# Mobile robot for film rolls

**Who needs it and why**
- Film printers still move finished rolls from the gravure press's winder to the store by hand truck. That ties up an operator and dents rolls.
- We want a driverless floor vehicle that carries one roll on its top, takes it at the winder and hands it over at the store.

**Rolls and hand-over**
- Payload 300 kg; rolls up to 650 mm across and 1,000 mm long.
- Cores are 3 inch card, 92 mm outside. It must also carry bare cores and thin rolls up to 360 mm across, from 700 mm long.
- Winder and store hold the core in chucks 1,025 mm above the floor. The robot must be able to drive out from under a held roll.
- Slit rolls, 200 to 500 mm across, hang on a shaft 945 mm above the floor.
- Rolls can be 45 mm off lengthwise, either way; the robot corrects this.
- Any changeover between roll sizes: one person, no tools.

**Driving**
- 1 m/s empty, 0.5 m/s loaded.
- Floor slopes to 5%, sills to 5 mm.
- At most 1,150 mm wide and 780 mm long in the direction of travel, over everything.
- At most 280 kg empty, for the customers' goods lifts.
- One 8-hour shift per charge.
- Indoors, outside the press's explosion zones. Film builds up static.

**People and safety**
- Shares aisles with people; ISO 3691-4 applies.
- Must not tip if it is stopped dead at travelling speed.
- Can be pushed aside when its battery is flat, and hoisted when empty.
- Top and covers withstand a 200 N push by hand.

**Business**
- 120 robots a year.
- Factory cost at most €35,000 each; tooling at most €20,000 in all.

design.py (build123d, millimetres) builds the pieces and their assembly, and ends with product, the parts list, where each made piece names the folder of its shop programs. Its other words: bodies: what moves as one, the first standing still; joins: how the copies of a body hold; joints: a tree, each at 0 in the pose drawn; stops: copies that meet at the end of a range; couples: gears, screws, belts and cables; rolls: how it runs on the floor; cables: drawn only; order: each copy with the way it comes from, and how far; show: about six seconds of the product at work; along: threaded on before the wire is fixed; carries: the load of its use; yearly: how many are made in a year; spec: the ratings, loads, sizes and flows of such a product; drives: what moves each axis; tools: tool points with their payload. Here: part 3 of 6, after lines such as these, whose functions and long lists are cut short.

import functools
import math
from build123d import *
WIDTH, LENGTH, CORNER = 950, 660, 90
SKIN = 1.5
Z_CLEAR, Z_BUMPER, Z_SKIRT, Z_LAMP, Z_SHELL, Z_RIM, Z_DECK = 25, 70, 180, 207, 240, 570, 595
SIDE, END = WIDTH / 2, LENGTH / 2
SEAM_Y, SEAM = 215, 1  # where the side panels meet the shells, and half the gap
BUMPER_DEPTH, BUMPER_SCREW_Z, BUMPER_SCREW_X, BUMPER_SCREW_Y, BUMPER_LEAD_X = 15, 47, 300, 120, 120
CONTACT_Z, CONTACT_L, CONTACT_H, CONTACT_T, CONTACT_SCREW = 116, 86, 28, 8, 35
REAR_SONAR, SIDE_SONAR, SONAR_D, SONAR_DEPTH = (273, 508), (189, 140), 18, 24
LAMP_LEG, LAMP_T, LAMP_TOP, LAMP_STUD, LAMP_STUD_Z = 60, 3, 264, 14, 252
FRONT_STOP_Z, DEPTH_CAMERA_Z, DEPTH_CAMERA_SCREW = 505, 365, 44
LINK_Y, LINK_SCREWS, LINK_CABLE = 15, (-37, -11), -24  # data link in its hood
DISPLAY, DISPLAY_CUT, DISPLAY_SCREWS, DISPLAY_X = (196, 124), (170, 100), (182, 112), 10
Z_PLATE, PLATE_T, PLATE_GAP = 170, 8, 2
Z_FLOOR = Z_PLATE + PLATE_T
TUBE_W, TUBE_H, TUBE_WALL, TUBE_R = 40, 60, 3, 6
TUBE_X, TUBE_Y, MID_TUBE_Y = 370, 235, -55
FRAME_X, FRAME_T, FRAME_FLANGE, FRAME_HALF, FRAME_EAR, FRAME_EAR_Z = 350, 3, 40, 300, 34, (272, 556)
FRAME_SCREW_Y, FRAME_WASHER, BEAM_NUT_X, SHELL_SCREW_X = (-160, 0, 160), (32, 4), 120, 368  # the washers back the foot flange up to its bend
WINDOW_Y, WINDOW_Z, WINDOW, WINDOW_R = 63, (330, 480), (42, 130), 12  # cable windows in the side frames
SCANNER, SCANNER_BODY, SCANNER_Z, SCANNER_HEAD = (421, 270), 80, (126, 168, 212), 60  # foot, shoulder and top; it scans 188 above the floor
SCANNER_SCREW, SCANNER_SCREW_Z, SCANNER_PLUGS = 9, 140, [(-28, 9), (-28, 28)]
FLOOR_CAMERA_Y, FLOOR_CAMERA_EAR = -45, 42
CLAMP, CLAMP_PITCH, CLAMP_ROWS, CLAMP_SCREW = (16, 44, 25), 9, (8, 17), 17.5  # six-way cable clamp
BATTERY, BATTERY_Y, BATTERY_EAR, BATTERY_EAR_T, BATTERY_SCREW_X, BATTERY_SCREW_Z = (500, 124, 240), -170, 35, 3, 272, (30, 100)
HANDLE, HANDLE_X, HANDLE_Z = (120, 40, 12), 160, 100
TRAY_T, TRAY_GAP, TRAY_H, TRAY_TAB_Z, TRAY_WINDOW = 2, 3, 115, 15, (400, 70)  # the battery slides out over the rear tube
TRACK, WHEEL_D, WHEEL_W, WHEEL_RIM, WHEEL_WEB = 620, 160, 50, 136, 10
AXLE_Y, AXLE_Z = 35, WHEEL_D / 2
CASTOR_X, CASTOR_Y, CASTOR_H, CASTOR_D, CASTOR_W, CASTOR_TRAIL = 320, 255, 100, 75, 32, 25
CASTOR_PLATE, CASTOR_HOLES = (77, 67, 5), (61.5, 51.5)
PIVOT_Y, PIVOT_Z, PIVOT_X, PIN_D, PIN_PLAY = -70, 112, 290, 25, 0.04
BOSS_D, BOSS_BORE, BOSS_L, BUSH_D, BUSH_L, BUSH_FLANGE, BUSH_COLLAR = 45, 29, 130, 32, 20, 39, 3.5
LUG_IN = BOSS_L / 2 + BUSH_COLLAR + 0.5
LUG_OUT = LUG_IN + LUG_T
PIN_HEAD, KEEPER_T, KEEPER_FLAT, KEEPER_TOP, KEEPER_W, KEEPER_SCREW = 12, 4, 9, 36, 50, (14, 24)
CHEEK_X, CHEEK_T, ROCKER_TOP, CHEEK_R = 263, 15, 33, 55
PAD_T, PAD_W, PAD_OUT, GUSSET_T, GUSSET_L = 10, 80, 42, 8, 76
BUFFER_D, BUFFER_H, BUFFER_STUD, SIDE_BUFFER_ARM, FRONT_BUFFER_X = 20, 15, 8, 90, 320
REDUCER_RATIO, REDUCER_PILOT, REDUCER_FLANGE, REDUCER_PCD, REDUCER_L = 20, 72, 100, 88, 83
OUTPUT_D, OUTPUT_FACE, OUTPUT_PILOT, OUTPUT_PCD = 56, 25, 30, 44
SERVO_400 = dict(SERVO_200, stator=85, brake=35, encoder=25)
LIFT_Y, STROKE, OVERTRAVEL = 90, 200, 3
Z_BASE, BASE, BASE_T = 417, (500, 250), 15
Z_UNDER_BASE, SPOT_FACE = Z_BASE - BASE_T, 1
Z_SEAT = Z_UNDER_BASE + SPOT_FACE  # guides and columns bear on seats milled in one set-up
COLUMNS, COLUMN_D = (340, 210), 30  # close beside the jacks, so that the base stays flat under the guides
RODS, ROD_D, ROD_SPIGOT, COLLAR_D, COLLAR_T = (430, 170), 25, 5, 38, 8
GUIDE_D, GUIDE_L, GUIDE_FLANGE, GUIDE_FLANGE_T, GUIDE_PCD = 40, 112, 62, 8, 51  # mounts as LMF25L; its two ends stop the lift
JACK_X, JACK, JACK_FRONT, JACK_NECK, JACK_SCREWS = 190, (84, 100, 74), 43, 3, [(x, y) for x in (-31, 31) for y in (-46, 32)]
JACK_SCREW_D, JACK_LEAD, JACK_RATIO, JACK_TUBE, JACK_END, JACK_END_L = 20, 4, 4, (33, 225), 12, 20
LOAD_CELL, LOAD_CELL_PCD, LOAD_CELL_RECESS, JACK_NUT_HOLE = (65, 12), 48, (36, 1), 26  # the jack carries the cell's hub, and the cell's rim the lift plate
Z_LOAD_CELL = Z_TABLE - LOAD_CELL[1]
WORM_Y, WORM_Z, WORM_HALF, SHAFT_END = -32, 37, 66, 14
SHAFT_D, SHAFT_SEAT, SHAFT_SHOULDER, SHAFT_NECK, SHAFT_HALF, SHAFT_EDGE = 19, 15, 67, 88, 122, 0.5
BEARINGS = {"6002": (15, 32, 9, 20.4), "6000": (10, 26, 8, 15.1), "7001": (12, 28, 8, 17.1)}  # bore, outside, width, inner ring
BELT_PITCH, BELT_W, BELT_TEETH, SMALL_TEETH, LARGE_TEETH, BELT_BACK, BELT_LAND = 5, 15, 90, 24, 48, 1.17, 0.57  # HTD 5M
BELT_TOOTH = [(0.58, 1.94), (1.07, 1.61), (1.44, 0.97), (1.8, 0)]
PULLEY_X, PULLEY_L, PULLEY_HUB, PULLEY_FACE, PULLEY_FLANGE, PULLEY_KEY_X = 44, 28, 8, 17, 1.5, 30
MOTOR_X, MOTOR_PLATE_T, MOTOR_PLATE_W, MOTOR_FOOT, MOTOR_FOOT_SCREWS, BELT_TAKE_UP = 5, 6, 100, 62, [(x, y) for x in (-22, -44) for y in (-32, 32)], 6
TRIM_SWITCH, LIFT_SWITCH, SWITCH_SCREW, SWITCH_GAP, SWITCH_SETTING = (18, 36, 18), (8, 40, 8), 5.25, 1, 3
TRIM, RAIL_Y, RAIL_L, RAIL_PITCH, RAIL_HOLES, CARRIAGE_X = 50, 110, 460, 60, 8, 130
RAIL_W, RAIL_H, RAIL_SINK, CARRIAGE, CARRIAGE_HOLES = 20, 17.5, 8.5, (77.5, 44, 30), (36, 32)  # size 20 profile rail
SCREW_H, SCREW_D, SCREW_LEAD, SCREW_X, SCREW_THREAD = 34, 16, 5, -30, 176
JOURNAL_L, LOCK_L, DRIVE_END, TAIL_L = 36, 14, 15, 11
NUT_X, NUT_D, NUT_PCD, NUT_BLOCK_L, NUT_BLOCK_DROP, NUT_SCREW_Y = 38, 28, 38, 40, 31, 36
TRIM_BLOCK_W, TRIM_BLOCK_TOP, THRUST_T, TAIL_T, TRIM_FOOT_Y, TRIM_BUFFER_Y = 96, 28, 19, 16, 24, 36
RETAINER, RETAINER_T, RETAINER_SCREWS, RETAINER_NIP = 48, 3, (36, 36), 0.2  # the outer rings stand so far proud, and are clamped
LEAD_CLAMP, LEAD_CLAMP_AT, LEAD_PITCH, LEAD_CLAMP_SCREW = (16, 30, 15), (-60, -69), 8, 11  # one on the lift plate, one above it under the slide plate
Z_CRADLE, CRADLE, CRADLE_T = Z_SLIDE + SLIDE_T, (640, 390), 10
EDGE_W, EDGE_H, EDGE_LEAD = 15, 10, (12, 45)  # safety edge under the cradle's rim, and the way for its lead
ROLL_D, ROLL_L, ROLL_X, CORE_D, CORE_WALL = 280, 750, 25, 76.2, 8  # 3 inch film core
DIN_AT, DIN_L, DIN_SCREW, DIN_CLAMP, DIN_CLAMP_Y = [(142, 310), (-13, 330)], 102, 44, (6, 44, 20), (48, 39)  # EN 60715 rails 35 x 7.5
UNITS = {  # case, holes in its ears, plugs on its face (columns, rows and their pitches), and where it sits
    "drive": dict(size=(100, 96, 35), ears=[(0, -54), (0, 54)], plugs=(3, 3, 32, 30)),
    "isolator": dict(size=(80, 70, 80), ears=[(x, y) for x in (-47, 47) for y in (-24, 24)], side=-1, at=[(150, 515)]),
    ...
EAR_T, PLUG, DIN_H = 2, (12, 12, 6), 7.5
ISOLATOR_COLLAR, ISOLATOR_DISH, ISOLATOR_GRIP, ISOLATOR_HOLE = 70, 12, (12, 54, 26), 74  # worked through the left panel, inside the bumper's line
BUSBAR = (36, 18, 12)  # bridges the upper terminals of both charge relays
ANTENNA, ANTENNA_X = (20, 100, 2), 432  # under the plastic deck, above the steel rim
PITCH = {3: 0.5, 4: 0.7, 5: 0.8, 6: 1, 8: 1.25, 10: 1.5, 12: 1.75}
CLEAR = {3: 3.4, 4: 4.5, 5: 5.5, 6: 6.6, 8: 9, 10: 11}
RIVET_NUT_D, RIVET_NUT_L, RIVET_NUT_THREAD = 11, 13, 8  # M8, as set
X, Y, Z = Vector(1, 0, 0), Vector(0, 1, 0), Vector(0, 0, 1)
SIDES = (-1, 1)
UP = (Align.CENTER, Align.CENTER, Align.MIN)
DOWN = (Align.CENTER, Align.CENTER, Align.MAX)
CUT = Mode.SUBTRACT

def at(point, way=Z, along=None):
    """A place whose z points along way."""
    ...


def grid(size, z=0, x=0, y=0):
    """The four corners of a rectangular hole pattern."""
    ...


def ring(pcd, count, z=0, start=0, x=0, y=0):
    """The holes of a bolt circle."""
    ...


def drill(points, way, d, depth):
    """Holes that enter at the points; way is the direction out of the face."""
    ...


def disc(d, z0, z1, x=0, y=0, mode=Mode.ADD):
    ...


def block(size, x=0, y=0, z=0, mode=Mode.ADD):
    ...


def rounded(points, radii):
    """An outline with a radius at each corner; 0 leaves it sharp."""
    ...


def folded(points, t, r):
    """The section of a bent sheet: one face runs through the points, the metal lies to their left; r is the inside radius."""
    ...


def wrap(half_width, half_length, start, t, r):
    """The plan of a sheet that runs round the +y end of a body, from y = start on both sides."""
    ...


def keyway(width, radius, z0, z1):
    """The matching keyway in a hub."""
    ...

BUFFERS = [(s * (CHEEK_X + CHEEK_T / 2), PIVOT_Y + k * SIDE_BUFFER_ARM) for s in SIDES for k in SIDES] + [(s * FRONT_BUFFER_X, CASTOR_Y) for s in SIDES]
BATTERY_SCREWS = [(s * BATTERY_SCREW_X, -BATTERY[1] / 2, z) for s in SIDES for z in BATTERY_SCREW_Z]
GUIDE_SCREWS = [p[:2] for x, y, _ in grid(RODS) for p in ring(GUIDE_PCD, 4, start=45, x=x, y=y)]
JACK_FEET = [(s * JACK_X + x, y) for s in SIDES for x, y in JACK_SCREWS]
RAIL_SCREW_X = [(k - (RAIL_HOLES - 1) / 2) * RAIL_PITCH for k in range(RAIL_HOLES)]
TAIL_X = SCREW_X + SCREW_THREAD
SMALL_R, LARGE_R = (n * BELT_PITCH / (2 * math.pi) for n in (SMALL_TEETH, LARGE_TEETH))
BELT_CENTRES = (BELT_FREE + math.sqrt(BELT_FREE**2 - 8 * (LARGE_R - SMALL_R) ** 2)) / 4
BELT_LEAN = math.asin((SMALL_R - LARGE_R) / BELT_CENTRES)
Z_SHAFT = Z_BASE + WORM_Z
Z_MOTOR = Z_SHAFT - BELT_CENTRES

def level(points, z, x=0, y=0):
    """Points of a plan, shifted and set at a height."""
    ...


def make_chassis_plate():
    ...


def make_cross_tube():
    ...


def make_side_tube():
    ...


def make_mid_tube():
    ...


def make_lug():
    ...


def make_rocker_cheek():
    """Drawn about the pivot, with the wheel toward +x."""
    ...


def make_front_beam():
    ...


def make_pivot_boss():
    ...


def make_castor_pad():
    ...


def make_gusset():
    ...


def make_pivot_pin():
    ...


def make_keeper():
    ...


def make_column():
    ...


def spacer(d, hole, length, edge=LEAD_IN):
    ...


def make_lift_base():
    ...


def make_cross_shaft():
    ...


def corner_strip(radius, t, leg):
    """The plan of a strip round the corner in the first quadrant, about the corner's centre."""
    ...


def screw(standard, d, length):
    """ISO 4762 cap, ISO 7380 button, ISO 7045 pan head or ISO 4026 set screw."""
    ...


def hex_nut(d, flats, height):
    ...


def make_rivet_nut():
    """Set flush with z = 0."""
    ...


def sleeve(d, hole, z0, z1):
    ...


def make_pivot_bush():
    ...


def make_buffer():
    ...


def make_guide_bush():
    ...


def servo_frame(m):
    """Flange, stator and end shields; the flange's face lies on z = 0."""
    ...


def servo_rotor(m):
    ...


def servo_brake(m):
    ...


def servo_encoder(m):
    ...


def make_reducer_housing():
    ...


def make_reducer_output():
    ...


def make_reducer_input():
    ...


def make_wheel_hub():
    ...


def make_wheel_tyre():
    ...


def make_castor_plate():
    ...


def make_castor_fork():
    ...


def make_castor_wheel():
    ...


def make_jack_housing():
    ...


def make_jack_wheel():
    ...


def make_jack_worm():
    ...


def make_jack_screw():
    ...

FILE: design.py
def make_load_cell():
    """Its hub stands on z = 0, and its plug points along +x."""
    d, h = LOAD_CELL
    with BuildPart() as cell:
        disc(d, 0, h)
        with Locations(at((0, 0, h / 2), X)):
            Cylinder(4, d / 2 + PLUG[2], align=UP)
        drill([(0, 0, h)], Z, *LOAD_CELL_RECESS)
        drill([(0, 0, h)], Z, JACK_END, h)
        drill(ring(LOAD_CELL_PCD, 4, h, 45), Z, 8, h)
    return cell.part


def coupling(d, length, first, second, key=0):
    """A clamp coupling from z = 0, with its two bores; only the first has a keyway."""
    with BuildPart() as hub:
        add(spacer(d, first, length))
        disc(second, length / 2, length, mode=CUT)
        for z in (length / 3, 2 * length / 3 - 1):
            add(sleeve(d, d - 4, z, z + 1), mode=CUT)
        if key:
            keyway(key, first / 2, 0, length / 2)
    return hub.part


def pulley(teeth, phase, flanged):
    """HTD 5M with a keyway and a set screw; the hub's end lies on z = 0."""
    tip, hub = teeth * BELT_PITCH / (2 * math.pi) - BELT_LAND, 32 if teeth < 30 else 40
    half = [(-depth - 0.1, u + 0.1) for u, depth in BELT_TOOTH]
    with BuildPart() as wheel:
        with BuildSketch(Plane.XY.offset(PULLEY_HUB + PULLEY_FLANGE)):
            Circle(tip)
            with PolarLocations(tip, teeth, math.degrees(phase)):
                Polygon(*half, (1, 2), (1, -2), *[(x, -y) for x, y in half[::-1]], align=None, mode=CUT)
        extrude(amount=PULLEY_FACE)
        disc(hub, 0, PULLEY_HUB + PULLEY_FLANGE)
        if flanged:
            for z in (PULLEY_HUB, PULLEY_L - PULLEY_FLANGE):
                disc(2 * tip + 6, z, z + PULLEY_FLANGE)
        disc(SHAFT_D + 0.02, 0, PULLEY_L, mode=CUT)
        keyway(6, SHAFT_D / 2, 0, PULLEY_L)
        drill([(0, hub / 2, PULLEY_HUB / 2)], Y, 5, hub / 2)
    return wheel.part


BELT_RUN = BELT_CENTRES * math.cos(BELT_LEAN)


def make_small_pulley():
    """Has no flanges, so that the slack belt slips on and off."""
    return pulley(SMALL_TEETH, math.pi / 2 - BELT_LEAN + BELT_PITCH / 2 / SMALL_R, False)


def make_large_pulley():
    return pulley(LARGE_TEETH, math.pi / 2 - BELT_LEAN - (BELT_PITCH / 2 - BELT_RUN) / LARGE_R, True)


def belt_point(s, h):
    """The point s along the loop from the small pulley, h outside the pitch line."""
    a, round_large = BELT_LEAN, LARGE_R * (math.pi - 2 * BELT_LEAN)
    if s < BELT_RUN:
        return (SMALL_R + h) * math.sin(a) + s * math.cos(a), (SMALL_R + h) * math.cos(a) - s * math.sin(a)
    if s < BELT_RUN + round_large:
        t = math.pi / 2 - a - (s - BELT_RUN) / LARGE_R
        return BELT_CENTRES + (LARGE_R + h) * math.cos(t), (LARGE_R + h) * math.sin(t)
    s -= BELT_RUN + round_large
    if s < BELT_RUN:
        return BELT_CENTRES + (LARGE_R + h) * math.sin(a) - s * math.cos(a), -(LARGE_R + h) * math.cos(a) - s * math.sin(a)
    t = a - math.pi / 2 - (s - BELT_RUN) / SMALL_R
    return (SMALL_R + h) * math.cos(t), (SMALL_R + h) * math.sin(t)


def make_belt():
    half = [(u, -BELT_LAND - depth) for u, depth in BELT_TOOTH]
    teeth = [belt_point((k + 0.5) * BELT_PITCH + u, h) for k in range(BELT_TEETH) for u, h in [(-u, h) for u, h in half[::-1]] + half]
    (ax, ay), (bx, by) = belt_point(0, BELT_BACK), belt_point(BELT_RUN, BELT_BACK)
    with BuildPart() as belt:
        with BuildSketch():
            with BuildLine():
                Line((ax, ay), (bx, by))
                ThreePointArc((bx, by), (BELT_CENTRES + LARGE_R + BELT_BACK, 0), (bx, -by))
                Line((bx, -by), (ax, -ay))
                ThreePointArc((ax, -ay), (-SMALL_R - BELT_BACK, 0), (ax, ay))
            make_face()
            add(rounded(teeth, []), mode=CUT)
        extrude(amount=BELT_W / 2, both=True)
    return belt.part


def rail_section(play):
    w, n, h = RAIL_W / 2 + play, 7.3 + play, RAIL_H
    side = [(w, -play), (w, h * 0.45), (n, h * 0.58), (n, h * 0.68), (w, h * 0.8), (w, h * 0.95 + play), (w - h * 0.05, h + play)]
    return rounded(side + [(-y, z) for y, z in side[::-1]], [])


def make_rail():
    with BuildPart() as rail:
        with BuildSketch(Plane.YZ):
            add(rail_section(0))
        extrude(amount=RAIL_L / 2, both=True)
        drill([(x, 0, RAIL_H) for x in RAIL_SCREW_X], Z, 6, RAIL_H)
        drill([(x, 0, RAIL_H) for x in RAIL_SCREW_X], Z, 9.5, RAIL_SINK)
    return rail.part


def make_carriage():
    length, width, height = CARRIAGE
    with BuildPart() as carriage:
        block((50.5, width, height - 4.6), z=4.6)
        block((length, width - 1.4, height - 6), z=4.6)  # end caps and seals
        with BuildSketch(Plane.YZ):
            add(rail_section(0.05))
        extrude(amount=length / 2, both=True, mode=CUT)
        drill(grid(CARRIAGE_HOLES, height), Z, 5, 6.5)
    return carriage.part


SCREW_SHOULDER = SCREW_X - THRUST_T - RETAINER_NIP + 2 * BEARINGS["7001"][2]


def make_ball_screw():
    """z is the product's x; the ends are machined for a fixed and a floating bearing."""
    with BuildPart() as spindle:
        disc(SCREW_D, SCREW_SHOULDER, TAIL_X)
        chamfer(spindle.edges().sort_by(Axis.Z)[-1], 0.8)
        disc(12, SCREW_SHOULDER - JOURNAL_L, SCREW_SHOULDER)
        disc(10, SCREW_SHOULDER - JOURNAL_L - DRIVE_END, TAIL_X + TAIL_L)
        add(sleeve(11, 9.6, TAIL_X + 8, TAIL_X + 9.1), mode=CUT)  # DIN 471 groove
    return spindle.part


def make_ball_nut():
    with BuildPart() as nut:
        disc(48, -10, 0)
        block((48, 40, 10), z=-10, mode=Mode.INTERSECT)
        disc(NUT_D - 0.02, 0, NUT_BLOCK_L)
        disc(SCREW_D + 0.06, -10, NUT_BLOCK_L, mode=CUT)
        drill(ring(NUT_PCD, 4, start=45) + ring(NUT_PCD, 2), Z, CLEAR[5], 10)
    return nut.part


# ================================================================ bought electrics
def plugs(kind):
    """Where the plugs stand on a unit's face."""
    (columns, rows, dx, dy), depth = UNITS[kind]["plugs"], UNITS[kind]["size"][2]
    return [((i - (columns - 1) / 2) * dx, (j - (rows - 1) / 2) * dy, depth) for j in range(rows) for i in range(columns)]


def unit(kind):
    """A cased unit on z = 0, with ears or a foot for the equipment rail."""
    (w, h, depth), ears = UNITS[kind]["size"], UNITS[kind].get("ears")
    with BuildPart() as case:
        with BuildSketch():
            RectangleRounded(w, h, 2)
        extrude(amount=depth)
        chamfer(case.faces().sort_by(Axis.Z)[-1].edges(), 1)
        if ears:
            block((max(w - 4, 2 * ears[-1][0] + 10), max(h - 4, 2 * ears[-1][1] + 10), EAR_T))
            drill(level(ears, 0), -Z, CLEAR[4], EAR_T)
        else:
            rail_foot(w)
        with Locations(*plugs(kind)):
            Box(*PLUG, align=UP)
        if kind in ("controller", "converter"):  # cooling ribs
            with Locations((0, 0, depth)), GridLocations(8, 0, int(w / 8) - 1, 1):
                Box(3, 26, 4, align=DOWN, mode=CUT)
    return case.part


ISOLATOR_FACE = SIDE - FRAME_X
ISOLATOR_PLUGS = [((x, k * UNITS["isolator"]["size"][1] / 2, 60), Y * k) for k, row in ((1, (-18, 18)), (-1, (-32, -16, 0, 16, 32))) for x in row]


def make_isolator():
    """Stands on the left frame at z = 0; its collar ends flush with the panel."""
    (w, h, depth), ears = UNITS["isolator"]["size"], UNITS["isolator"]["ears"]
    with BuildPart() as case:
        with BuildSketch():
            RectangleRounded(w, h, 2)
        extrude(amount=depth)
        block((2 * ears[-1][0] + 10, h - 4, EAR_T))
        drill(level(ears, 0), -Z, CLEAR[4], EAR_T)
        disc(ISOLATOR_COLLAR, depth, ISOLATOR_FACE)
        chamfer(case.edges().sort_by(Axis.Z)[-1], 1)
        drill([(0, 0, ISOLATOR_FACE)], Z, ISOLATOR_COLLAR - 8, ISOLATOR_DISH)
        drill([(0, 0, ISOLATOR_FACE)], Z, 12.1, 2 * ISOLATOR_DISH)
        with Locations(*[at(p, way, X) for p, way in ISOLATOR_PLUGS]):
            Box(*PLUG, align=UP)
    return case.part


def make_isolator_handle():
    """Upright at ON."""
    floor = ISOLATOR_FACE - ISOLATOR_DISH
    with BuildPart() as handle:
        block(ISOLATOR_GRIP, z=floor)
        fillet(handle.edges().filter_by(Axis.X).group_by(Axis.Z)[-1], 5)
        disc(44, floor, floor + 4)
        disc(12, floor - 10, floor)
        drill([(ISOLATOR_GRIP[0] / 2, 0, ISOLATOR_FACE + 6)], X, 8.5, ISOLATOR_GRIP[0])  # for a padlock
    return handle.part


BUSBAR_TAPS = UNITS["charge relay"]["along"]
BUSBAR_X = (BUSBAR_TAPS[0] + BUSBAR_TAPS[-1]) / 2


def make_busbar():
    """Lies on the units' faces at z = 0, and is fed at its +x end."""
    with BuildPart() as bar:
        block(BUSBAR, x=BUSBAR_X)
        chamfer(bar.edges().filter_by(Axis.X).group_by(Axis.Z)[-1], 2)
        for x in BUSBAR_TAPS:
            block(PLUG, x=x, mode=CUT)
    return bar.part


def make_lead_clamp():
    with BuildPart() as clamp:
        block(LEAD_CLAMP)
        chamfer(clamp.edges().filter_by(Axis.X).group_by(Axis.Z)[-1], 0.8)
        drill([(LEAD_CLAMP[0] / 2, k * LEAD_PITCH / 2, LEAD_CLAMP[2] / 2) for k in SIDES], X, 4.4, LEAD_CLAMP[0])
        drill([(0, k * LEAD_CLAMP_SCREW, 0) for k in SIDES], -Z, CLEAR[4], LEAD_CLAMP[2])
    return clamp.part


def make_cable_clamp():
    with BuildPart() as clamp:
        block(CLAMP)
        chamfer(clamp.edges().filter_by(Axis.X).group_by(Axis.Z)[-1], 0.8)
        drill([(CLAMP[0] / 2, k * CLAMP_PITCH, z) for k in (-1, 0, 1) for z in CLAMP_ROWS], X, 7.4, CLAMP[0])
        drill([(0, k * CLAMP_SCREW, 0) for k in SIDES], -Z, CLEAR[4], CLAMP[2])
    return clamp.part


def grommet(size, t):
    """Lines a window in a plate from z = 0 to t."""
    with BuildPart() as strip:
        for grow, z0, z1, mode in ((0, 0, t, Mode.ADD), (2, -1, 0, Mode.ADD), (2, t, t + 1, Mode.ADD), (-1, -1, t + 1, CUT)):
            with BuildSketch(Plane.XY.offset(z0)):
                RectangleRounded(size[0] + 2 * grow, size[1] + 2 * grow, WINDOW_R + grow)
            extrude(amount=z1 - z0, mode=mode)
    return strip.part


def rail_foot(width):
    """The clip that grips the equipment rail's flanges below z = 0."""
    block((width, 44, 3), z=-3)
    block((width, 35, 1), z=-1, mode=CUT)
    block((width, 31, 3), z=-3, mode=CUT)


def make_end_clamp():
    with BuildPart() as clamp:
        block(DIN_CLAMP)
        chamfer(clamp.edges().filter_by(Axis.X).group_by(Axis.Z)[-1], 8)
        rail_foot(DIN_CLAMP[0])
    return clamp.part


def make_antenna():
    with BuildPart() as antenna:
        with BuildSketch():
            RectangleRounded(*ANTENNA[:2], 3)
        extrude(amount=ANTENNA[2])
        disc(6, 0, PLUG[2])
    return antenna.part


def make_cradle_edge():
    """Hangs from z = 0."""
    with BuildPart() as edge:
        with BuildSketch():
            RectangleRounded(*CRADLE, 25)
            RectangleRounded(*[size - 2 * EDGE_W for size in CRADLE], 25 - EDGE_W, mode=CUT)
        extrude(amount=-EDGE_H)
        fillet(edge.edges().group_by(Axis.Z)[0], 4)
    return edge.part

def make_din_rail():
    side = [(17.5, DIN_H), (12.5, DIN_H), (12.5, 1)], [(13.5, 0), (13.5, DIN_H - 1), (17.5, DIN_H - 1)]
    with BuildPart() as rail:
        with BuildSketch(Plane.YZ):
            add(rounded(side[0] + [(-y, z) for y, z in (side[1] + side[0])[::-1]] + side[1], []))
        extrude(amount=DIN_L / 2, both=True)
        drill([(k * DIN_SCREW, 0, 0) for k in SIDES], -Z, CLEAR[4], 1)
    return rail.part


BATTERY_PLUGS = [(x, -BATTERY[1] / 2, z) for x, z in ((-215, 165), (-215, 195), (180, 180), (180, 150))]


def make_battery():
    with BuildPart() as battery:
        block(BATTERY)
        fillet(battery.edges().filter_by(Axis.Y).group_by(Axis.Z)[-1], 5)
        block((BATTERY[0] + 2 * BATTERY_EAR, BATTERY_EAR_T, TRAY_H - TRAY_TAB_Z), y=(BATTERY_EAR_T - BATTERY[1]) / 2, z=TRAY_TAB_Z)
        drill(BATTERY_SCREWS, -Y, 7, BATTERY_EAR_T)
        half, out, bar = HANDLE[0] / 2, -BATTERY[1] / 2 - HANDLE[1], HANDLE[2]
        with BuildSketch(Plane.XY.offset(HANDLE_Z)):  # two bow handles
            with GridLocations(2 * HANDLE_X, 0, 2, 1):
                add(folded([(-half, -BATTERY[1] / 2), (-half, out), (half, out), (half, -BATTERY[1] / 2)], bar - 4, 6))
        extrude(amount=bar, both=True)
        with Locations(*[at(p, -Y) for p in BATTERY_PLUGS]):
            Cylinder(11, PLUG[2], align=UP)
    return battery.part


def make_scanner():
    """Looks along +x."""
    half, (foot, shoulder, top) = SCANNER_BODY / 2, SCANNER_Z
    with BuildPart() as scanner:
        with BuildSketch():
            Circle(half)
            add(rounded([(0, half), (-half, half), (-half, -half), (0, -half)], [0, 4, 4, 0]))
        extrude(amount=shoulder - foot)
        disc(SCANNER_HEAD, 0, top - foot)
        chamfer(scanner.edges().sort_by(Axis.Z)[-1], 3)
        with Locations(*[at((-half, y, z), -X) for y, z in SCANNER_PLUGS]):
            Cylinder(6, PLUG[2], align=UP)
        drill([(-half, k * SCANNER_SCREW, SCANNER_SCREW_Z - foot) for k in SIDES], -X, 4, 7)
    return scanner.part


def make_floor_camera():
    with BuildPart() as camera:
        with BuildSketch():
            RectangleRounded(64, 64, 6)
        extrude(amount=34)
        block((2 * FLOOR_CAMERA_EAR + 12, 30, 3))
        disc(50, 34, 40)
        disc(24, 36, 40, mode=CUT)
        with Locations(at((0, 32, 18), Y)):
            Cylinder(6, PLUG[2], align=UP)
        drill([(k * FLOOR_CAMERA_EAR, 0, 0) for k in SIDES], -Z, CLEAR[5], 3)
    return camera.part


def make_depth_camera():
    with BuildPart() as camera:
        with BuildSketch():
            SlotOverall(104, 26)
        extrude(amount=25)
        block(PLUG, z=25)
        drill([(x, 0, 0) for x in (-26, 0, 26)], -Z, 10, 1)
        drill([(k * DEPTH_CAMERA_SCREW, 0, 0) for k in SIDES], -Z, 4, 8)
    return camera.part


def make_data_link():
    with BuildPart() as link:
        block((112, 24, 46), x=LINK_Y)
        chamfer(link.faces().sort_by(Axis.Z)[-1].edges(), 3)
        disc(11, -PLUG[2], 0, x=LINK_CABLE)
        drill([(x, 0, 0) for x in LINK_SCREWS], -Z, 4, 8)
    return link.part


def proximity_switch(size):
    with BuildPart() as switch:
        block(size)
        chamfer(switch.edges().filter_by(Axis.Y), size[0] / 16)
        drill([(0, k * SWITCH_SCREW, 0) for k in SIDES], -Z, CLEAR[3], size[2])
    return switch.part


def make_display():
    with BuildPart() as display:
        with BuildSketch():
            RectangleRounded(*DISPLAY, 5)
        extrude(amount=7)
        chamfer(display.faces().sort_by(Axis.Z)[-1].edges(), 1.5)
        block((DISPLAY_CUT[0] - 2, DISPLAY_CUT[1] - 2, 30), z=-30)
        for k in SIDES:
            block(PLUG, x=k * 20, z=-30 - PLUG[2])
        block((154, 88, 1.5), z=5.5, mode=CUT)
        drill(grid(DISPLAY_SCREWS), -Z, 3, 5)
    return display.part


def make_screen():
    with BuildPart() as screen:
        block((154, 88, 1), z=5.5)
    return screen.part


def make_sonar():
    """Its head seats on z = 0."""
    with BuildPart() as sonar:
        disc(28, 0, 3)
        chamfer(sonar.edges().sort_by(Axis.Z)[-1], 0.8)
        disc(SONAR_D, -SONAR_DEPTH, 0)
        disc(SONAR_D, 2.4, 3, mode=CUT)
    return sonar.part


BUMPER_SCREWS = [((k * BUMPER_SCREW_X, END, BUMPER_SCREW_Z), -Y) for k in (-1, 0, 1)] + [((s * SIDE, BUMPER_SCREW_Y, BUMPER_SCREW_Z), X * -s) for s in SIDES]


def make_bumper():
    with BuildPart() as bumper:
        with BuildSketch(Plane.XY.offset(Z_CLEAR)):
            add(wrap(SIDE + BUMPER_DEPTH, END + BUMPER_DEPTH, SEAM, BUMPER_DEPTH, CORNER))
        extrude(amount=Z_BUMPER - Z_CLEAR)
        rims = [e for e in bumper.edges() if abs((e @ 0).Z - (e @ 1).Z) < 0.01 and e.length > 2 * BUMPER_DEPTH]
        fillet([e for e in rims if abs((e @ 0.5).X) > SIDE + 1 or (e @ 0.5).Y > END + 1 or (e.geom_type == GeomType.CIRCLE and e.radius > CORNER + 1)], 10)
        for point, way in BUMPER_SCREWS:
            drill([point], way, 5, 8)
    return bumper.part


def make_led_strip():
    with BuildPart() as strip:
        with BuildSketch(Plane.XY.offset((Z_LAMP + Z_SHELL) / 2)):
            add(corner_strip(CORNER - SKIN - LAMP_T, 2, LAMP_LEG - 5))
        extrude(amount=6, both=True)
    return strip.part


def flank_socket(manual):
    """Charging contact block, or the socket for the hand charger on the same flange."""
    with BuildPart() as holder:
        with BuildSketch():
            RectangleRounded(CONTACT_L, CONTACT_H, 4)
        extrude(amount=CONTACT_T)
        block((46, 14, 16), z=-16)
        if manual:
            disc(24, 0, CONTACT_T + 5)
            drill([(k * 5, 0, CONTACT_T + 5) for k in SIDES], Z, 5, 10)
            drill(grid((6, 14), CONTACT_T + 5), Z, 2, 8)  # pilot contacts, and the charger's own 24 V
        else:
            for k in SIDES:
                block((24, 16, 2), x=k * 16, z=CONTACT_T - 2, mode=CUT)
        drill([(k * CONTACT_SCREW, 0, 0) for k in SIDES], -Z, 4, 6.5)
    return holder.part


def make_charge_pad():
    with BuildPart() as pad:
        block((24, 16, 3), z=CONTACT_T - 2)
    return pad.part


def make_film():
    return spacer(ROLL_D, CORE_D + 2 * CORE_WALL, ROLL_L, 2)


def make_core():
    return sleeve(CORE_D + 2 * CORE_WALL, CORE_D, 0, ROLL_L)


# ================================================================ catalogue units
EMERGENCY_STOP_D = 22  # threaded body in the hole
EMERGENCY_STOP_COLLAR = 29.5  # collar diameter
EMERGENCY_STOP_COLLAR_H = 11  # collar height
EMERGENCY_STOP_HEAD = 30  # mushroom head diameter
EMERGENCY_STOP_HEAD_H = 19  # head height
EMERGENCY_STOP_RISE = 39  # head's top above the panel, without a key
EMERGENCY_STOP_TRAVEL = 5  # travel to the latch
EMERGENCY_STOP_KEY_D = 0  # lock barrel in the head, 0 for twist release
EMERGENCY_STOP_PANEL = 2  # panel thickness that it is drawn for
EMERGENCY_STOP_MAX_PANEL = 5  # thickest panel
EMERGENCY_STOP_NUT = 29  # fixing ring diameter
EMERGENCY_STOP_NUT_H = 6  # fixing ring height
EMERGENCY_STOP_DEEP = 47  # depth behind the panel's front, without solder tabs
EMERGENCY_STOP_BLOCK_W = 10  # width of one contact block
EMERGENCY_STOP_BLOCK_L = 38  # length of the contact blocks
EMERGENCY_STOP_BLOCKS = 2  # contact blocks side by side
EMERGENCY_STOP_SCREW = 5.5  # head of a terminal screw, turned from behind (0: solder tabs)
EMERGENCY_STOP_TERM_W = 0  # solder tab's width (0: screw terminals)
EMERGENCY_STOP_TERM_T = 0  # solder tab's thickness
EMERGENCY_STOP_TERM_L = 0  # solder tab's length


def make_emergency_stop_body():
    with BuildPart() as body:
        Cylinder(EMERGENCY_STOP_COLLAR / 2, EMERGENCY_STOP_COLLAR_H, align=(Align.CENTER, Align.CENTER, Align.MIN))
        fillet(body.edges().group_by(Axis.Z)[-1], 1.2)
        Cylinder(EMERGENCY_STOP_D / 2, EMERGENCY_STOP_MAX_PANEL + EMERGENCY_STOP_NUT_H + 2, rotation=(180, 0, 0), align=(Align.CENTER, Align.CENTER, Align.MIN))
        with Locations((0, 0, EMERGENCY_STOP_COLLAR_H)):
            Cylinder(0.41 * EMERGENCY_STOP_D + 0.15, 2 * EMERGENCY_STOP_TRAVEL + 2, mode=Mode.SUBTRACT)  # the head's stem slides here
    return body.part


def make_emergency_stop_head():
    with BuildPart() as head:
        with Locations((0, 0, EMERGENCY_STOP_RISE - EMERGENCY_STOP_HEAD_H / 2)):
            Cylinder(EMERGENCY_STOP_HEAD / 2, EMERGENCY_STOP_HEAD_H)
        fillet(head.edges().group_by(Axis.Z)[-1], 0.5 * EMERGENCY_STOP_HEAD_H)
        fillet(head.edges().group_by(Axis.Z)[0], 1.5)
        with Locations((0, 0, EMERGENCY_STOP_COLLAR_H - 0.8)):
            Cylinder(0.41 * EMERGENCY_STOP_D, EMERGENCY_STOP_RISE - EMERGENCY_STOP_COLLAR_H - 2, align=(Align.CENTER, Align.CENTER, Align.MIN))
        if EMERGENCY_STOP_KEY_D:
            with Locations((0, 0, EMERGENCY_STOP_RISE - 1)):
                Cylinder(EMERGENCY_STOP_KEY_D / 2, 5, align=(Align.CENTER, Align.CENTER, Align.MIN))
            with Locations((0, 0, EMERGENCY_STOP_RISE + 4)):
                Box(2, 0.55 * EMERGENCY_STOP_KEY_D, 6, mode=Mode.SUBTRACT)  # keyway
        else:
            with BuildSketch(Plane.XY.offset(EMERGENCY_STOP_RISE)):  # arrows that show the way to turn
                for a in (0, 120, 240):
                    SlotArc(CenterArc((0, 0), 0.19 * EMERGENCY_STOP_HEAD, a, 60), 0.035 * EMERGENCY_STOP_HEAD)
                    with Locations(Location((0.19 * EMERGENCY_STOP_HEAD * math.cos(math.radians(a)), 0.19 * EMERGENCY_STOP_HEAD * math.sin(math.radians(a)), 0), (0, 0, a + 30))):
                        RegularPolygon(0.07 * EMERGENCY_STOP_HEAD, 3)
            extrude(amount=-0.7, mode=Mode.SUBTRACT)
    return head.part


def make_emergency_stop_nut():
    with BuildPart() as nut:
        with Locations((0, 0, -EMERGENCY_STOP_PANEL - EMERGENCY_STOP_NUT_H / 2)):
            Cylinder(EMERGENCY_STOP_NUT / 2, EMERGENCY_STOP_NUT_H)
            with PolarLocations(EMERGENCY_STOP_NUT / 2, 12):
                Cylinder(0.05 * EMERGENCY_STOP_NUT, EMERGENCY_STOP_NUT_H, mode=Mode.SUBTRACT)
            Cylinder(EMERGENCY_STOP_D / 2, EMERGENCY_STOP_NUT_H, mode=Mode.SUBTRACT)
    return nut.part


def make_emergency_stop_contacts():
    top = -EMERGENCY_STOP_MAX_PANEL - EMERGENCY_STOP_NUT_H - 2
    with BuildPart() as contacts:
        with Locations((0, 0, top - 3)):
            Box(EMERGENCY_STOP_COLLAR, EMERGENCY_STOP_COLLAR, 6)  # coupling on the body's end
        fillet(contacts.edges().filter_by(Axis.Z), 2)
        with Locations((0, 0, (top - 6 - EMERGENCY_STOP_DEEP) / 2)):
            with GridLocations(EMERGENCY_STOP_BLOCK_W, 0, EMERGENCY_STOP_BLOCKS, 1):
                Box(EMERGENCY_STOP_BLOCK_W - 0.3, EMERGENCY_STOP_BLOCK_L, EMERGENCY_STOP_DEEP + top - 6)
        if EMERGENCY_STOP_SCREW:
            with GridLocations(EMERGENCY_STOP_BLOCK_W, EMERGENCY_STOP_BLOCK_L, EMERGENCY_STOP_BLOCKS, 2):
                with Locations((0, 0, 8 - EMERGENCY_STOP_DEEP)):
                    Box(4.5, 12, 4.5, mode=Mode.SUBTRACT)  # the wire goes in at the block's end
            with GridLocations(EMERGENCY_STOP_BLOCK_W, EMERGENCY_STOP_BLOCK_L - 10, EMERGENCY_STOP_BLOCKS, 2):
                with Locations((0, 0, -EMERGENCY_STOP_DEEP)):
                    Cylinder(EMERGENCY_STOP_SCREW / 2 + 0.5, 6, mode=Mode.SUBTRACT)
                with Locations((0, 0, 2.2 - EMERGENCY_STOP_DEEP)):
                    Cylinder(EMERGENCY_STOP_SCREW / 2, 2.4)  # terminal screw, sunk
                with Locations((0, 0, 1 - EMERGENCY_STOP_DEEP)):
                    Box(EMERGENCY_STOP_SCREW, 1, 1.6, mode=Mode.SUBTRACT)
        else:
            with Locations((0, 0, -EMERGENCY_STOP_DEEP - EMERGENCY_STOP_TERM_L / 2)):
                with GridLocations(EMERGENCY_STOP_BLOCK_W, EMERGENCY_STOP_BLOCK_L - 1.6 * EMERGENCY_STOP_TERM_W, EMERGENCY_STOP_BLOCKS, 2):
                    Box(EMERGENCY_STOP_TERM_W, EMERGENCY_STOP_TERM_T, EMERGENCY_STOP_TERM_L)
    return contacts.part


PANEL_PUSH_BUTTON_BARREL = 19  # barrel thread, major diameter
PANEL_PUSH_BUTTON_HEAD = 22  # head diameter
PANEL_PUSH_BUTTON_HEAD_H = 2  # head height
PANEL_PUSH_BUTTON_BUTTON = 14.5  # button diameter
PANEL_PUSH_BUTTON_RAISE = 0.3  # how far the button stands above the head
PANEL_PUSH_BUTTON_TRAVEL = 2.5  # button travel
PANEL_PUSH_BUTTON_THREAD_L = 16  # threaded length behind the panel's front
PANEL_PUSH_BUTTON_DEPTH = 30  # depth behind the panel's front, without the tabs
PANEL_PUSH_BUTTON_TABS = [[-4.75, 0], [0, 0], [4.75, 0]]  # tabs' places, x and y
PANEL_PUSH_BUTTON_TAB_L = 7  # tab length
PANEL_PUSH_BUTTON_NUT = 22  # nut across flats
PANEL_PUSH_BUTTON_PANEL = 2  # panel thickness for which the nut is drawn
PANEL_PUSH_BUTTON_RING = []  # diameter of the light ring, on lit sizes


def make_panel_push_button_body():
    with BuildPart() as body:
        with Locations((0, 0, PANEL_PUSH_BUTTON_HEAD_H / 2)):
            Cylinder(PANEL_PUSH_BUTTON_HEAD / 2, PANEL_PUSH_BUTTON_HEAD_H)
        chamfer(body.edges().sort_by(Axis.Z)[-1], 0.8)
        with Locations((0, 0, -PANEL_PUSH_BUTTON_THREAD_L / 2)):
            Cylinder(PANEL_PUSH_BUTTON_BARREL / 2, PANEL_PUSH_BUTTON_THREAD_L)
        with Locations((0, 0, -PANEL_PUSH_BUTTON_DEPTH / 2)):
            Cylinder(PANEL_PUSH_BUTTON_BARREL / 2 - 1, PANEL_PUSH_BUTTON_DEPTH)  # plastic switch block
        with Locations(*[(x, y, -PANEL_PUSH_BUTTON_DEPTH - PANEL_PUSH_BUTTON_TAB_L / 2) for x, y in PANEL_PUSH_BUTTON_TABS]):
            Box(0.5, 2.2 if PANEL_PUSH_BUTTON_BARREL < 14 else 2.8, PANEL_PUSH_BUTTON_TAB_L)
        with Locations(*[Location((x, y, -PANEL_PUSH_BUTTON_DEPTH - PANEL_PUSH_BUTTON_TAB_L + 2), (0, 90, 0)) for x, y in PANEL_PUSH_BUTTON_TABS]):
            Cylinder(0.6, 1, mode=Mode.SUBTRACT)
        for ring in PANEL_PUSH_BUTTON_RING:  # light ring round the button
            with Locations((0, 0, PANEL_PUSH_BUTTON_HEAD_H)):
                Cylinder(ring / 2, 0.5, mode=Mode.SUBTRACT)
        with Locations((0, 0, PANEL_PUSH_BUTTON_HEAD_H - 2.6 - PANEL_PUSH_BUTTON_TRAVEL)):
            Cylinder(PANEL_PUSH_BUTTON_BUTTON / 2 + 0.1, 9, align=(Align.CENTER, Align.CENTER, Align.MIN), mode=Mode.SUBTRACT)
    return body.part


def make_panel_push_button_button():
    with BuildPart() as button:
        with Locations((0, 0, PANEL_PUSH_BUTTON_HEAD_H - 2.5)):
            Cylinder(PANEL_PUSH_BUTTON_BUTTON / 2, 2.5 + PANEL_PUSH_BUTTON_RAISE, align=(Align.CENTER, Align.CENTER, Align.MIN))
        fillet(button.edges().sort_by(Axis.Z)[-1], 0.25)
    return button.part


def make_panel_push_button_nut():
    with BuildPart() as nut:
        with BuildSketch(Plane.XY.offset(-PANEL_PUSH_BUTTON_PANEL)):
            RegularPolygon(PANEL_PUSH_BUTTON_NUT / 2, 6, major_radius=False)
            Circle(PANEL_PUSH_BUTTON_BARREL / 2 + 0.04, mode=Mode.SUBTRACT)
        extrude(amount=-3)
    return nut.part


EXTERNAL_CIRCLIP_T = 1  # ring thickness
EXTERNAL_CIRCLIP_LUG = 3.3  # height of the lugs, across the ring
EXTERNAL_CIRCLIP_B = 1.8  # ring's width opposite the gap
EXTERNAL_CIRCLIP_HOLE = 1.5  # plier holes
EXTERNAL_CIRCLIP_WIDE = 3.0  # width of a lug, along the ring
EXTERNAL_CIRCLIP_GROOVE = 9.6  # groove diameter
EXTERNAL_CIRCLIP_GAP = 2.4  # gap between the lugs, fitted


def make_external_circlip_ring():
    inner = EXTERNAL_CIRCLIP_GROOVE / 2  # it sits on the groove's floor
    across = EXTERNAL_CIRCLIP_GAP / 2 + EXTERNAL_CIRCLIP_WIDE / 2  # from the middle to a plier hole
    with BuildPart() as ring:
        with BuildSketch() as flat:
            with Locations((0, 0.2 * EXTERNAL_CIRCLIP_B)):
                Circle(inner + 0.8 * EXTERNAL_CIRCLIP_B)  # off centre: the ring thins towards its lugs
            with Locations((-across, -0.6 * inner), (across, -0.6 * inner)):
                Rectangle(EXTERNAL_CIRCLIP_WIDE, inner + EXTERNAL_CIRCLIP_LUG, align=(Align.CENTER, Align.MAX))
            Circle(inner + EXTERNAL_CIRCLIP_LUG, mode=Mode.INTERSECT)
            Circle(inner, mode=Mode.SUBTRACT)
            Rectangle(EXTERNAL_CIRCLIP_GAP, inner + 2 * EXTERNAL_CIRCLIP_LUG, align=(Align.CENTER, Align.MAX), mode=Mode.SUBTRACT)
            fillet(flat.vertices(), 0.15 * EXTERNAL_CIRCLIP_B)
            down = math.sqrt((inner + EXTERNAL_CIRCLIP_LUG - EXTERNAL_CIRCLIP_HOLE) ** 2 - across**2)
            with Locations((-across, -down), (across, -down)):
                Circle(EXTERNAL_CIRCLIP_HOLE / 2, mode=Mode.SUBTRACT)  # for the pliers
        extrude(amount=EXTERNAL_CIRCLIP_T)
    return ring.part


SPRING_PIN_D = 5  # nominal diameter: that of the drilled hole
SPRING_PIN_L = 20  # length
SPRING_PIN_WALL = 1  # wall thickness
SPRING_PIN_CHAMFER = 1  # length of the tapered ends
SPRING_PIN_SLOT = 0.6  # slot width, fitted


def make_spring_pin_pin():
    with BuildPart() as pin:
        with Locations((0, 0, -SPRING_PIN_L / 2)):
            Cylinder(SPRING_PIN_D / 2, SPRING_PIN_L)
            chamfer(pin.edges().filter_by(GeomType.CIRCLE), SPRING_PIN_CHAMFER, 0.5 * SPRING_PIN_WALL)
            Cylinder(SPRING_PIN_D / 2 - SPRING_PIN_WALL, SPRING_PIN_L, mode=Mode.SUBTRACT)
        with Locations((0, -SPRING_PIN_D / 2, -SPRING_PIN_L / 2)):
            Box(SPRING_PIN_SLOT, SPRING_PIN_D, SPRING_PIN_L, mode=Mode.SUBTRACT)
    return pin.part


STAR_KNOB_D = 40  # diameter over the lobes
STAR_KNOB_H = 26  # height
STAR_KNOB_HUB = 14  # hub diameter
STAR_KNOB_HUB_H = 13  # hub's face to the lobes' underside
STAR_KNOB_THREAD = 8  # thread diameter
STAR_KNOB_PITCH = 1.25  # thread pitch
STAR_KNOB_INSERT = 9  # diameter of the steel moulded in
STAR_KNOB_STUD = 20  # stud length below the hub
STAR_KNOB_BORE = 14  # depth of the stud's anchor


def make_star_knob_knob():
    with BuildPart() as knob:
        with BuildSketch(Plane.XY.offset(STAR_KNOB_HUB_H)) as star:
            Circle(STAR_KNOB_D / 2)
            with PolarLocations(STAR_KNOB_D * 0.56, 7):
                Circle(STAR_KNOB_D * 0.15, mode=Mode.SUBTRACT)
            fillet(star.vertices(), STAR_KNOB_D * 0.06)
        extrude(amount=STAR_KNOB_H - STAR_KNOB_HUB_H)
        with Locations((0, 0, STAR_KNOB_H - STAR_KNOB_D * 0.9)):
            Sphere(STAR_KNOB_D * 0.9, mode=Mode.INTERSECT)  # domed top
        fillet(knob.faces().sort_by(Axis.Z)[-1].edges(), STAR_KNOB_D * 0.03)
        Cylinder(STAR_KNOB_HUB / 2, STAR_KNOB_HUB_H, align=(Align.CENTER, Align.CENTER, Align.MIN))
        Cylinder(STAR_KNOB_INSERT / 2, STAR_KNOB_BORE + 1, align=(Align.CENTER, Align.CENTER, Align.MIN), mode=Mode.SUBTRACT)
    return knob.part


def make_star_knob_insert():
    with BuildPart() as insert:
        Cylinder(STAR_KNOB_INSERT / 2, STAR_KNOB_BORE + 1, align=(Align.CENTER, Align.CENTER, Align.MIN))
        Cylinder(STAR_KNOB_THREAD / 2, STAR_KNOB_STUD, align=(Align.CENTER, Align.CENTER, Align.MAX))
        chamfer(insert.edges().sort_by(Axis.Z)[0], STAR_KNOB_PITCH * 0.6)
    return insert.part


# ================================================================ where the pieces sit
PIECES, SHAPES, PLACES = {}, {}, {}
WHITE, BLACK, CREAM, ZINC = "#eef0f2 paint", "#1c2024 paint", "#dfe0d6 paint", "zinc steel"
S235, S355, DC01, ALU = "mild steel S235", "structural steel S355", "steel DC01", "aluminium 6061-T6"
HAND = {-1: "left", 1: "right"}
ORIGIN, HALF_TURN = Location(), at((0, 0, 0), along=-X)


def enter(name, shape, entry, places, body):
    """body: the one that carries all copies, or a list that shares them out evenly."""
    bodies = [body] if isinstance(body, str) else list(body)
    PIECES[name], SHAPES[name] = entry, shape
    PLACES[name] = [(place, bodies[k * len(bodies) // len(places)]) for k, place in enumerate(places)]


def made(name, shape, material, finish, places, body="chassis"):
    enter(name, shape, {"folder": name.lower().replace(" ", "_"), "material": material, "finish": finish}, places, body)


def bought(name, shape, what, material, finish, grams, places, body="chassis", **more):
    enter(name, shape, {"bought": what, "material": material, "finish": finish, "grams": grams, **more}, places, body)


def standard(name, shape, what, places, body="chassis"):
    enter(name, shape, {"bought": what}, places, body)


def screws(name, kind, d, length, places, body="chassis", **more):
    enter(name, sized(screw, kind, d, length), {"bought": f"{kind} M{d}x{length}", **more}, places, body)


def sized(function, *sizes):
    return functools.partial(function, *sizes)


def on(points, way=Z, within=(ORIGIN,)):
    """Places at the points, pointing along way, within each of the given places."""
    return [outer * at(p, way) for outer in within for p in points]


def tapped(points, way, d, depth, pitch=None, male=False):
    return [{"male": male, "d": d, "pitch": pitch or PITCH[d], "from": list(p), "to": list(Vector(p) - way * depth)} for p in points]


def spots(name):
    return [place for place, _ in PLACES[name]]


CAP, BUTTON = "ISO4762", "ISO7380"

# Every screw in a tapped hole of the running gear, lift, slide and cradle goes in with medium threadlocker.

# chassis weldment
PIVOTS = [at((s * PIVOT_X, PIVOT_Y, PIVOT_Z), X * s, Y * s) for s in SIDES] + [at((0, TUBE_Y, PIVOT_Z), -Y, X)]
ROCKERS = ["left rocker", "right rocker", "front beam"]
made("Chassis plate", make_chassis_plate, S235, BLACK, [Pos(0, 0, Z_PLATE)])
made("Cross tube", make_cross_tube, S235, BLACK, [Pos(0, s * TUBE_Y, Z_FLOOR) for s in SIDES])
made("Side tube", make_side_tube, S235, BLACK, [at((s * TUBE_X, 0, Z_FLOOR), along=Y) for s in SIDES])
bought("Tube nut", make_rivet_nut, "countersunk rivet nut M8, head 12 x 0.5, as set flush in a 3 mm wall", "zinc steel", ZINC, 5.33, on([(y, 0, TUBE_H) for y in FRAME_SCREW_Y], Z, spots("Side tube")),
       threads=tapped([(0, 0, RIVET_NUT_THREAD - RIVET_NUT_L)], Z, 8, RIVET_NUT_THREAD))
made("Mid tube", make_mid_tube, S235, BLACK, [Pos(0, MID_TUBE_Y, Z_FLOOR)])
made("Lug", make_lug, S235, BLACK, [pivot * Pos(0, 0, z) for pivot in PIVOTS for z in (LUG_IN, -LUG_OUT)])
BUFFER = ("rubber buffer 20 x 15, stud M6", "rubber NR", "black rubber", 12)
bought("Rocker buffer", make_buffer, *BUFFER, on(level(BUFFERS, Z_PLATE), -Z), threads=tapped([(0, 0, 0)], Z, 6, BUFFER_STUD, male=True))

# rockers
CASTORS = [Pos(s * CASTOR_X, -CASTOR_Y, CASTOR_H) for s in SIDES] + [Pos(s * CASTOR_X, CASTOR_Y, CASTOR_H) for s in SIDES]
CASTOR_NAMES = [f"{end} {HAND[s]} castor" for end in ("rear", "front") for s in SIDES]
CASTOR_CARRIERS = ROCKERS + ROCKERS[2:]
made("Rocker cheek", make_rocker_cheek, S235, BLACK, [at((x, PIVOT_Y, PIVOT_Z), X, Y) for x in (-CHEEK_X - CHEEK_T, CHEEK_X)], ROCKERS[:2])
made("Front beam", make_front_beam, S235, BLACK, [PIVOTS[2] * Pos(0, 0, TUBE_Y - CASTOR_Y - CHEEK_T / 2)], "front beam")
made("Pivot boss", make_pivot_boss, S235, BLACK, PIVOTS, ROCKERS)
made("Castor pad", make_castor_pad, S235, BLACK, [p * (HALF_TURN if p.position.X < 0 else ORIGIN) for p in CASTORS], CASTOR_CARRIERS)
made("Gusset", make_gusset, S235, BLACK, [at((s * (CHEEK_X + CHEEK_T), s * GUSSET_T / 2 - CASTOR_Y, CASTOR_H + PAD_T), Y * -s, X * s) for s in SIDES], ROCKERS[:2])
bought("Pivot bush", make_pivot_bush, "flanged sintered bush 25 x 32 x 20, flange 39 x 3.5", "sintered bronze", "bronze", 50, [p * at((0, 0, e * BOSS_L / 2), Z * e) for p in PIVOTS for e in SIDES], ROCKERS)
made("Pivot pin", make_pivot_pin, "steel C45", "ground steel", PIVOTS)
made("Keeper", make_keeper, S235, ZINC, on([(0, 0, LUG_OUT)], within=PIVOTS))
screws("Keeper screw", CAP, 6, 14, on([(k * KEEPER_SCREW[0], KEEPER_SCREW[1], LUG_OUT + KEEPER_T) for k in SIDES], within=PIVOTS))
CASTOR = "low swivel castor 75 x 32 antistatic polyurethane, top plate 77 x 67, 250 kg"
bought("Castor plate", make_castor_plate, CASTOR, "steel", ZINC, 300, CASTORS, CASTOR_CARRIERS)
bought("Castor fork", make_castor_fork, CASTOR, "steel", ZINC, 380, CASTORS, CASTOR_NAMES)
bought("Castor wheel", make_castor_wheel, CASTOR, "polyurethane on steel", "#b5532a rubber", 480, CASTORS, [f"{n} wheel" for n in CASTOR_NAMES])
screws("Castor screw", CAP, 8, 14, on(grid(CASTOR_HOLES, -CASTOR_PLATE[2]), -Z, CASTORS), CASTOR_CARRIERS)


def servo(name, m, what, grams, shafts, frame, rotor, turn=0):
    """A servo motor as its frame, rotor, brake and encoder; turn swings its plugs round the shaft."""
    places = [shaft * Rot(0, 0, turn) for shaft in shafts]
    bought(f"{name} motor", sized(servo_frame, m), what, "aluminium and electrical steel", "black paint", grams[0], places, frame)
    bought(f"{name} rotor", sized(servo_rotor, m), what, "steel", "bright steel", grams[1], shafts, rotor)
    bought(f"{name} encoder", sized(servo_encoder, m), what, "PBT", "#a82820 plastic", 90, places, frame)
    bought(f"{name} brake", sized(servo_brake, m), what, "steel", "dark grey paint", grams[2], places, frame)


# wheel drives
AXLES = [at((s * CHEEK_X, AXLE_Y, AXLE_Z), X * s, Y) for s in SIDES]
WHEELS, WHEEL_ROTORS = ([f"{HAND[s]} {n}" for s in SIDES] for n in ("wheel", "wheel rotor"))
WHEEL_MOTORS = [at((s * (CHEEK_X - REDUCER_L), AXLE_Y, AXLE_Z), X * s, Z * -s) for s in SIDES]
REDUCER = "planetary reducer 20:1, clamp hub input, flange output on its own bearings with lip seal, 50 N m, 80 N m peak"
bought("Reducer housing", make_reducer_housing, REDUCER, "steel", "blackened steel", 1700, AXLES, ROCKERS[:2], threads=tapped(ring(SERVO_400["pcd"], 4, -REDUCER_L, 45), -Z, 5, 11))
bought("Reducer output", make_reducer_output, REDUCER, "steel", "bright steel", 750, AXLES, WHEELS, threads=tapped(ring(OUTPUT_PCD, 6, OUTPUT_FACE), Z, 6, 13))
bought("Reducer input", make_reducer_input, REDUCER, "steel", "bright steel", 150, AXLES, WHEEL_ROTORS)
screws("Reducer screw", CAP, 5, 20, on(ring(REDUCER_PCD, 6, -8), -Z, AXLES), ROCKERS[:2])
servo("Wheel", SERVO_400, "servo motor 48 V 400 W, 1.27 N m, 3000 rpm, 11 A, spring brake 24 V, sine-cosine safety encoder PL d", (1000, 330, 430), WHEEL_MOTORS, ROCKERS[:2], WHEEL_ROTORS)
screws("Wheel motor screw", CAP, 5, 16, on(ring(SERVO_400["pcd"], 4, -SERVO_400["flange"], 45), -Z, WHEEL_MOTORS), ROCKERS[:2])
WHEEL = "drive wheel 160 x 50, antistatic polyurethane on a flange hub, 600 kg"
bought("Wheel hub", make_wheel_hub, WHEEL, "cast iron", "grey paint", 1800, AXLES, WHEELS)
bought("Wheel tyre", make_wheel_tyre, WHEEL, "polyurethane", "#b5532a rubber", 340, AXLES, WHEELS)
screws("Wheel screw", CAP, 6, 20, on(ring(OUTPUT_PCD, 6, OUTPUT_FACE + WHEEL_WEB), Z, AXLES), WHEELS)

# lift: fixed part
LIFT = [Pos(0, LIFT_Y, 0)]
JACKS = [Pos(s * JACK_X, LIFT_Y, Z_BASE) for s in SIDES]
SHAFT = at((0, LIFT_Y + WORM_Y, Z_SHAFT), X, Z)
LIFT_MOTOR = at((MOTOR_X, LIFT_Y + WORM_Y, Z_MOTOR), X, Z)
PULLEYS = [at((PULLEY_X, LIFT_Y + WORM_Y, z), -X, Z) for z in (Z_MOTOR, Z_SHAFT)]
COUPLING_X = (SHAFT_HALF + JACK_X - WORM_HALF) / 2
made("Column", make_column, "steel C45", ZINC, on(grid(COLUMNS, Z_FLOOR), within=LIFT))
screws("Column foot screw", CAP, 10, 25, on(grid(COLUMNS, Z_PLATE), -Z, LIFT))
screws("Column head screw", CAP, 10, 30, on(grid(COLUMNS, Z_BASE), Z, LIFT))
made("Lift base", make_lift_base, ALU, "aluminium", [Pos(0, LIFT_Y, Z_UNDER_BASE)])
bought("Guide bush", make_guide_bush, "flanged guide unit 25 x 40 x 112 with two oil-free bronze sleeves, 0.1 play, and wipers", "steel and bronze", "ground steel", 720, on(grid(RODS, Z_SEAT), within=LIFT))
screws("Guide bush screw", CAP, 5, 12, on(level(GUIDE_SCREWS, Z_SEAT - GUIDE_FLANGE_T + 5), -Z, LIFT))
JACK_UNIT = "worm gearbox screw jack 10 kN, 4:1, rising lead screw Tr20 x 4 with an M12 x 1 end, self-locking"
bought("Jack housing", make_jack_housing, JACK_UNIT, "aluminium", "#2b5a9b paint", 1500, JACKS, threads=tapped(level(JACK_SCREWS, 0), -Z, 8, 18))
bought("Jack wheel", make_jack_wheel, JACK_UNIT, "bronze", "bronze", 420, JACKS, [f"{HAND[s]} jack wheel" for s in SIDES])
bought("Jack worm", make_jack_worm, JACK_UNIT, "steel", "bright steel", 180, [SHAFT * Pos(0, 0, s * JACK_X) for s in SIDES], "cross shaft")
bought("Jack screw", make_jack_screw, JACK_UNIT, "steel", "bright steel", 640, JACKS, "lift table", threads=tapped([(0, 0, Z_LOAD_CELL - Z_BASE)], -Z, JACK_END, JACK_END_L, 1, True))
JACK_NUT_SEAT = LOAD_CELL[1] - LOAD_CELL_RECESS[1]
bought("Load cell", make_load_cell, "pancake load cell 5 kN, 65 x 12, 10 kN overload, 24 V, 4-20 mA output", "stainless steel", "stainless steel", 260, [at((s * JACK_X, LIFT_Y, Z_LOAD_CELL), along=X * -s) for s in SIDES], "lift table",
       threads=tapped(ring(LOAD_CELL_PCD, 4, LOAD_CELL[1], 45), Z, 8, LOAD_CELL[1]) + tapped([(0, 0, 0)], -Z, JACK_END, JACK_NUT_SEAT, 1))
standard("Jack nut", sized(hex_nut, JACK_END, 18, 6), "ISO4035 M12x1", on([(0, 0, JACK_NUT_SEAT)], Z, spots("Load cell")), "lift table")
screws("Jack foot screw", CAP, 8, 30, on(level(JACK_FEET, Z_UNDER_BASE), -Z, LIFT))
made("Cross shaft", make_cross_shaft, "steel C45", "bright steel", [SHAFT], "cross shaft")
BLOCKS = [at((s * SHAFT_SHOULDER, LIFT_Y + WORM_Y, Z_SHAFT), X * -s, Y * -s) for s in SIDES]
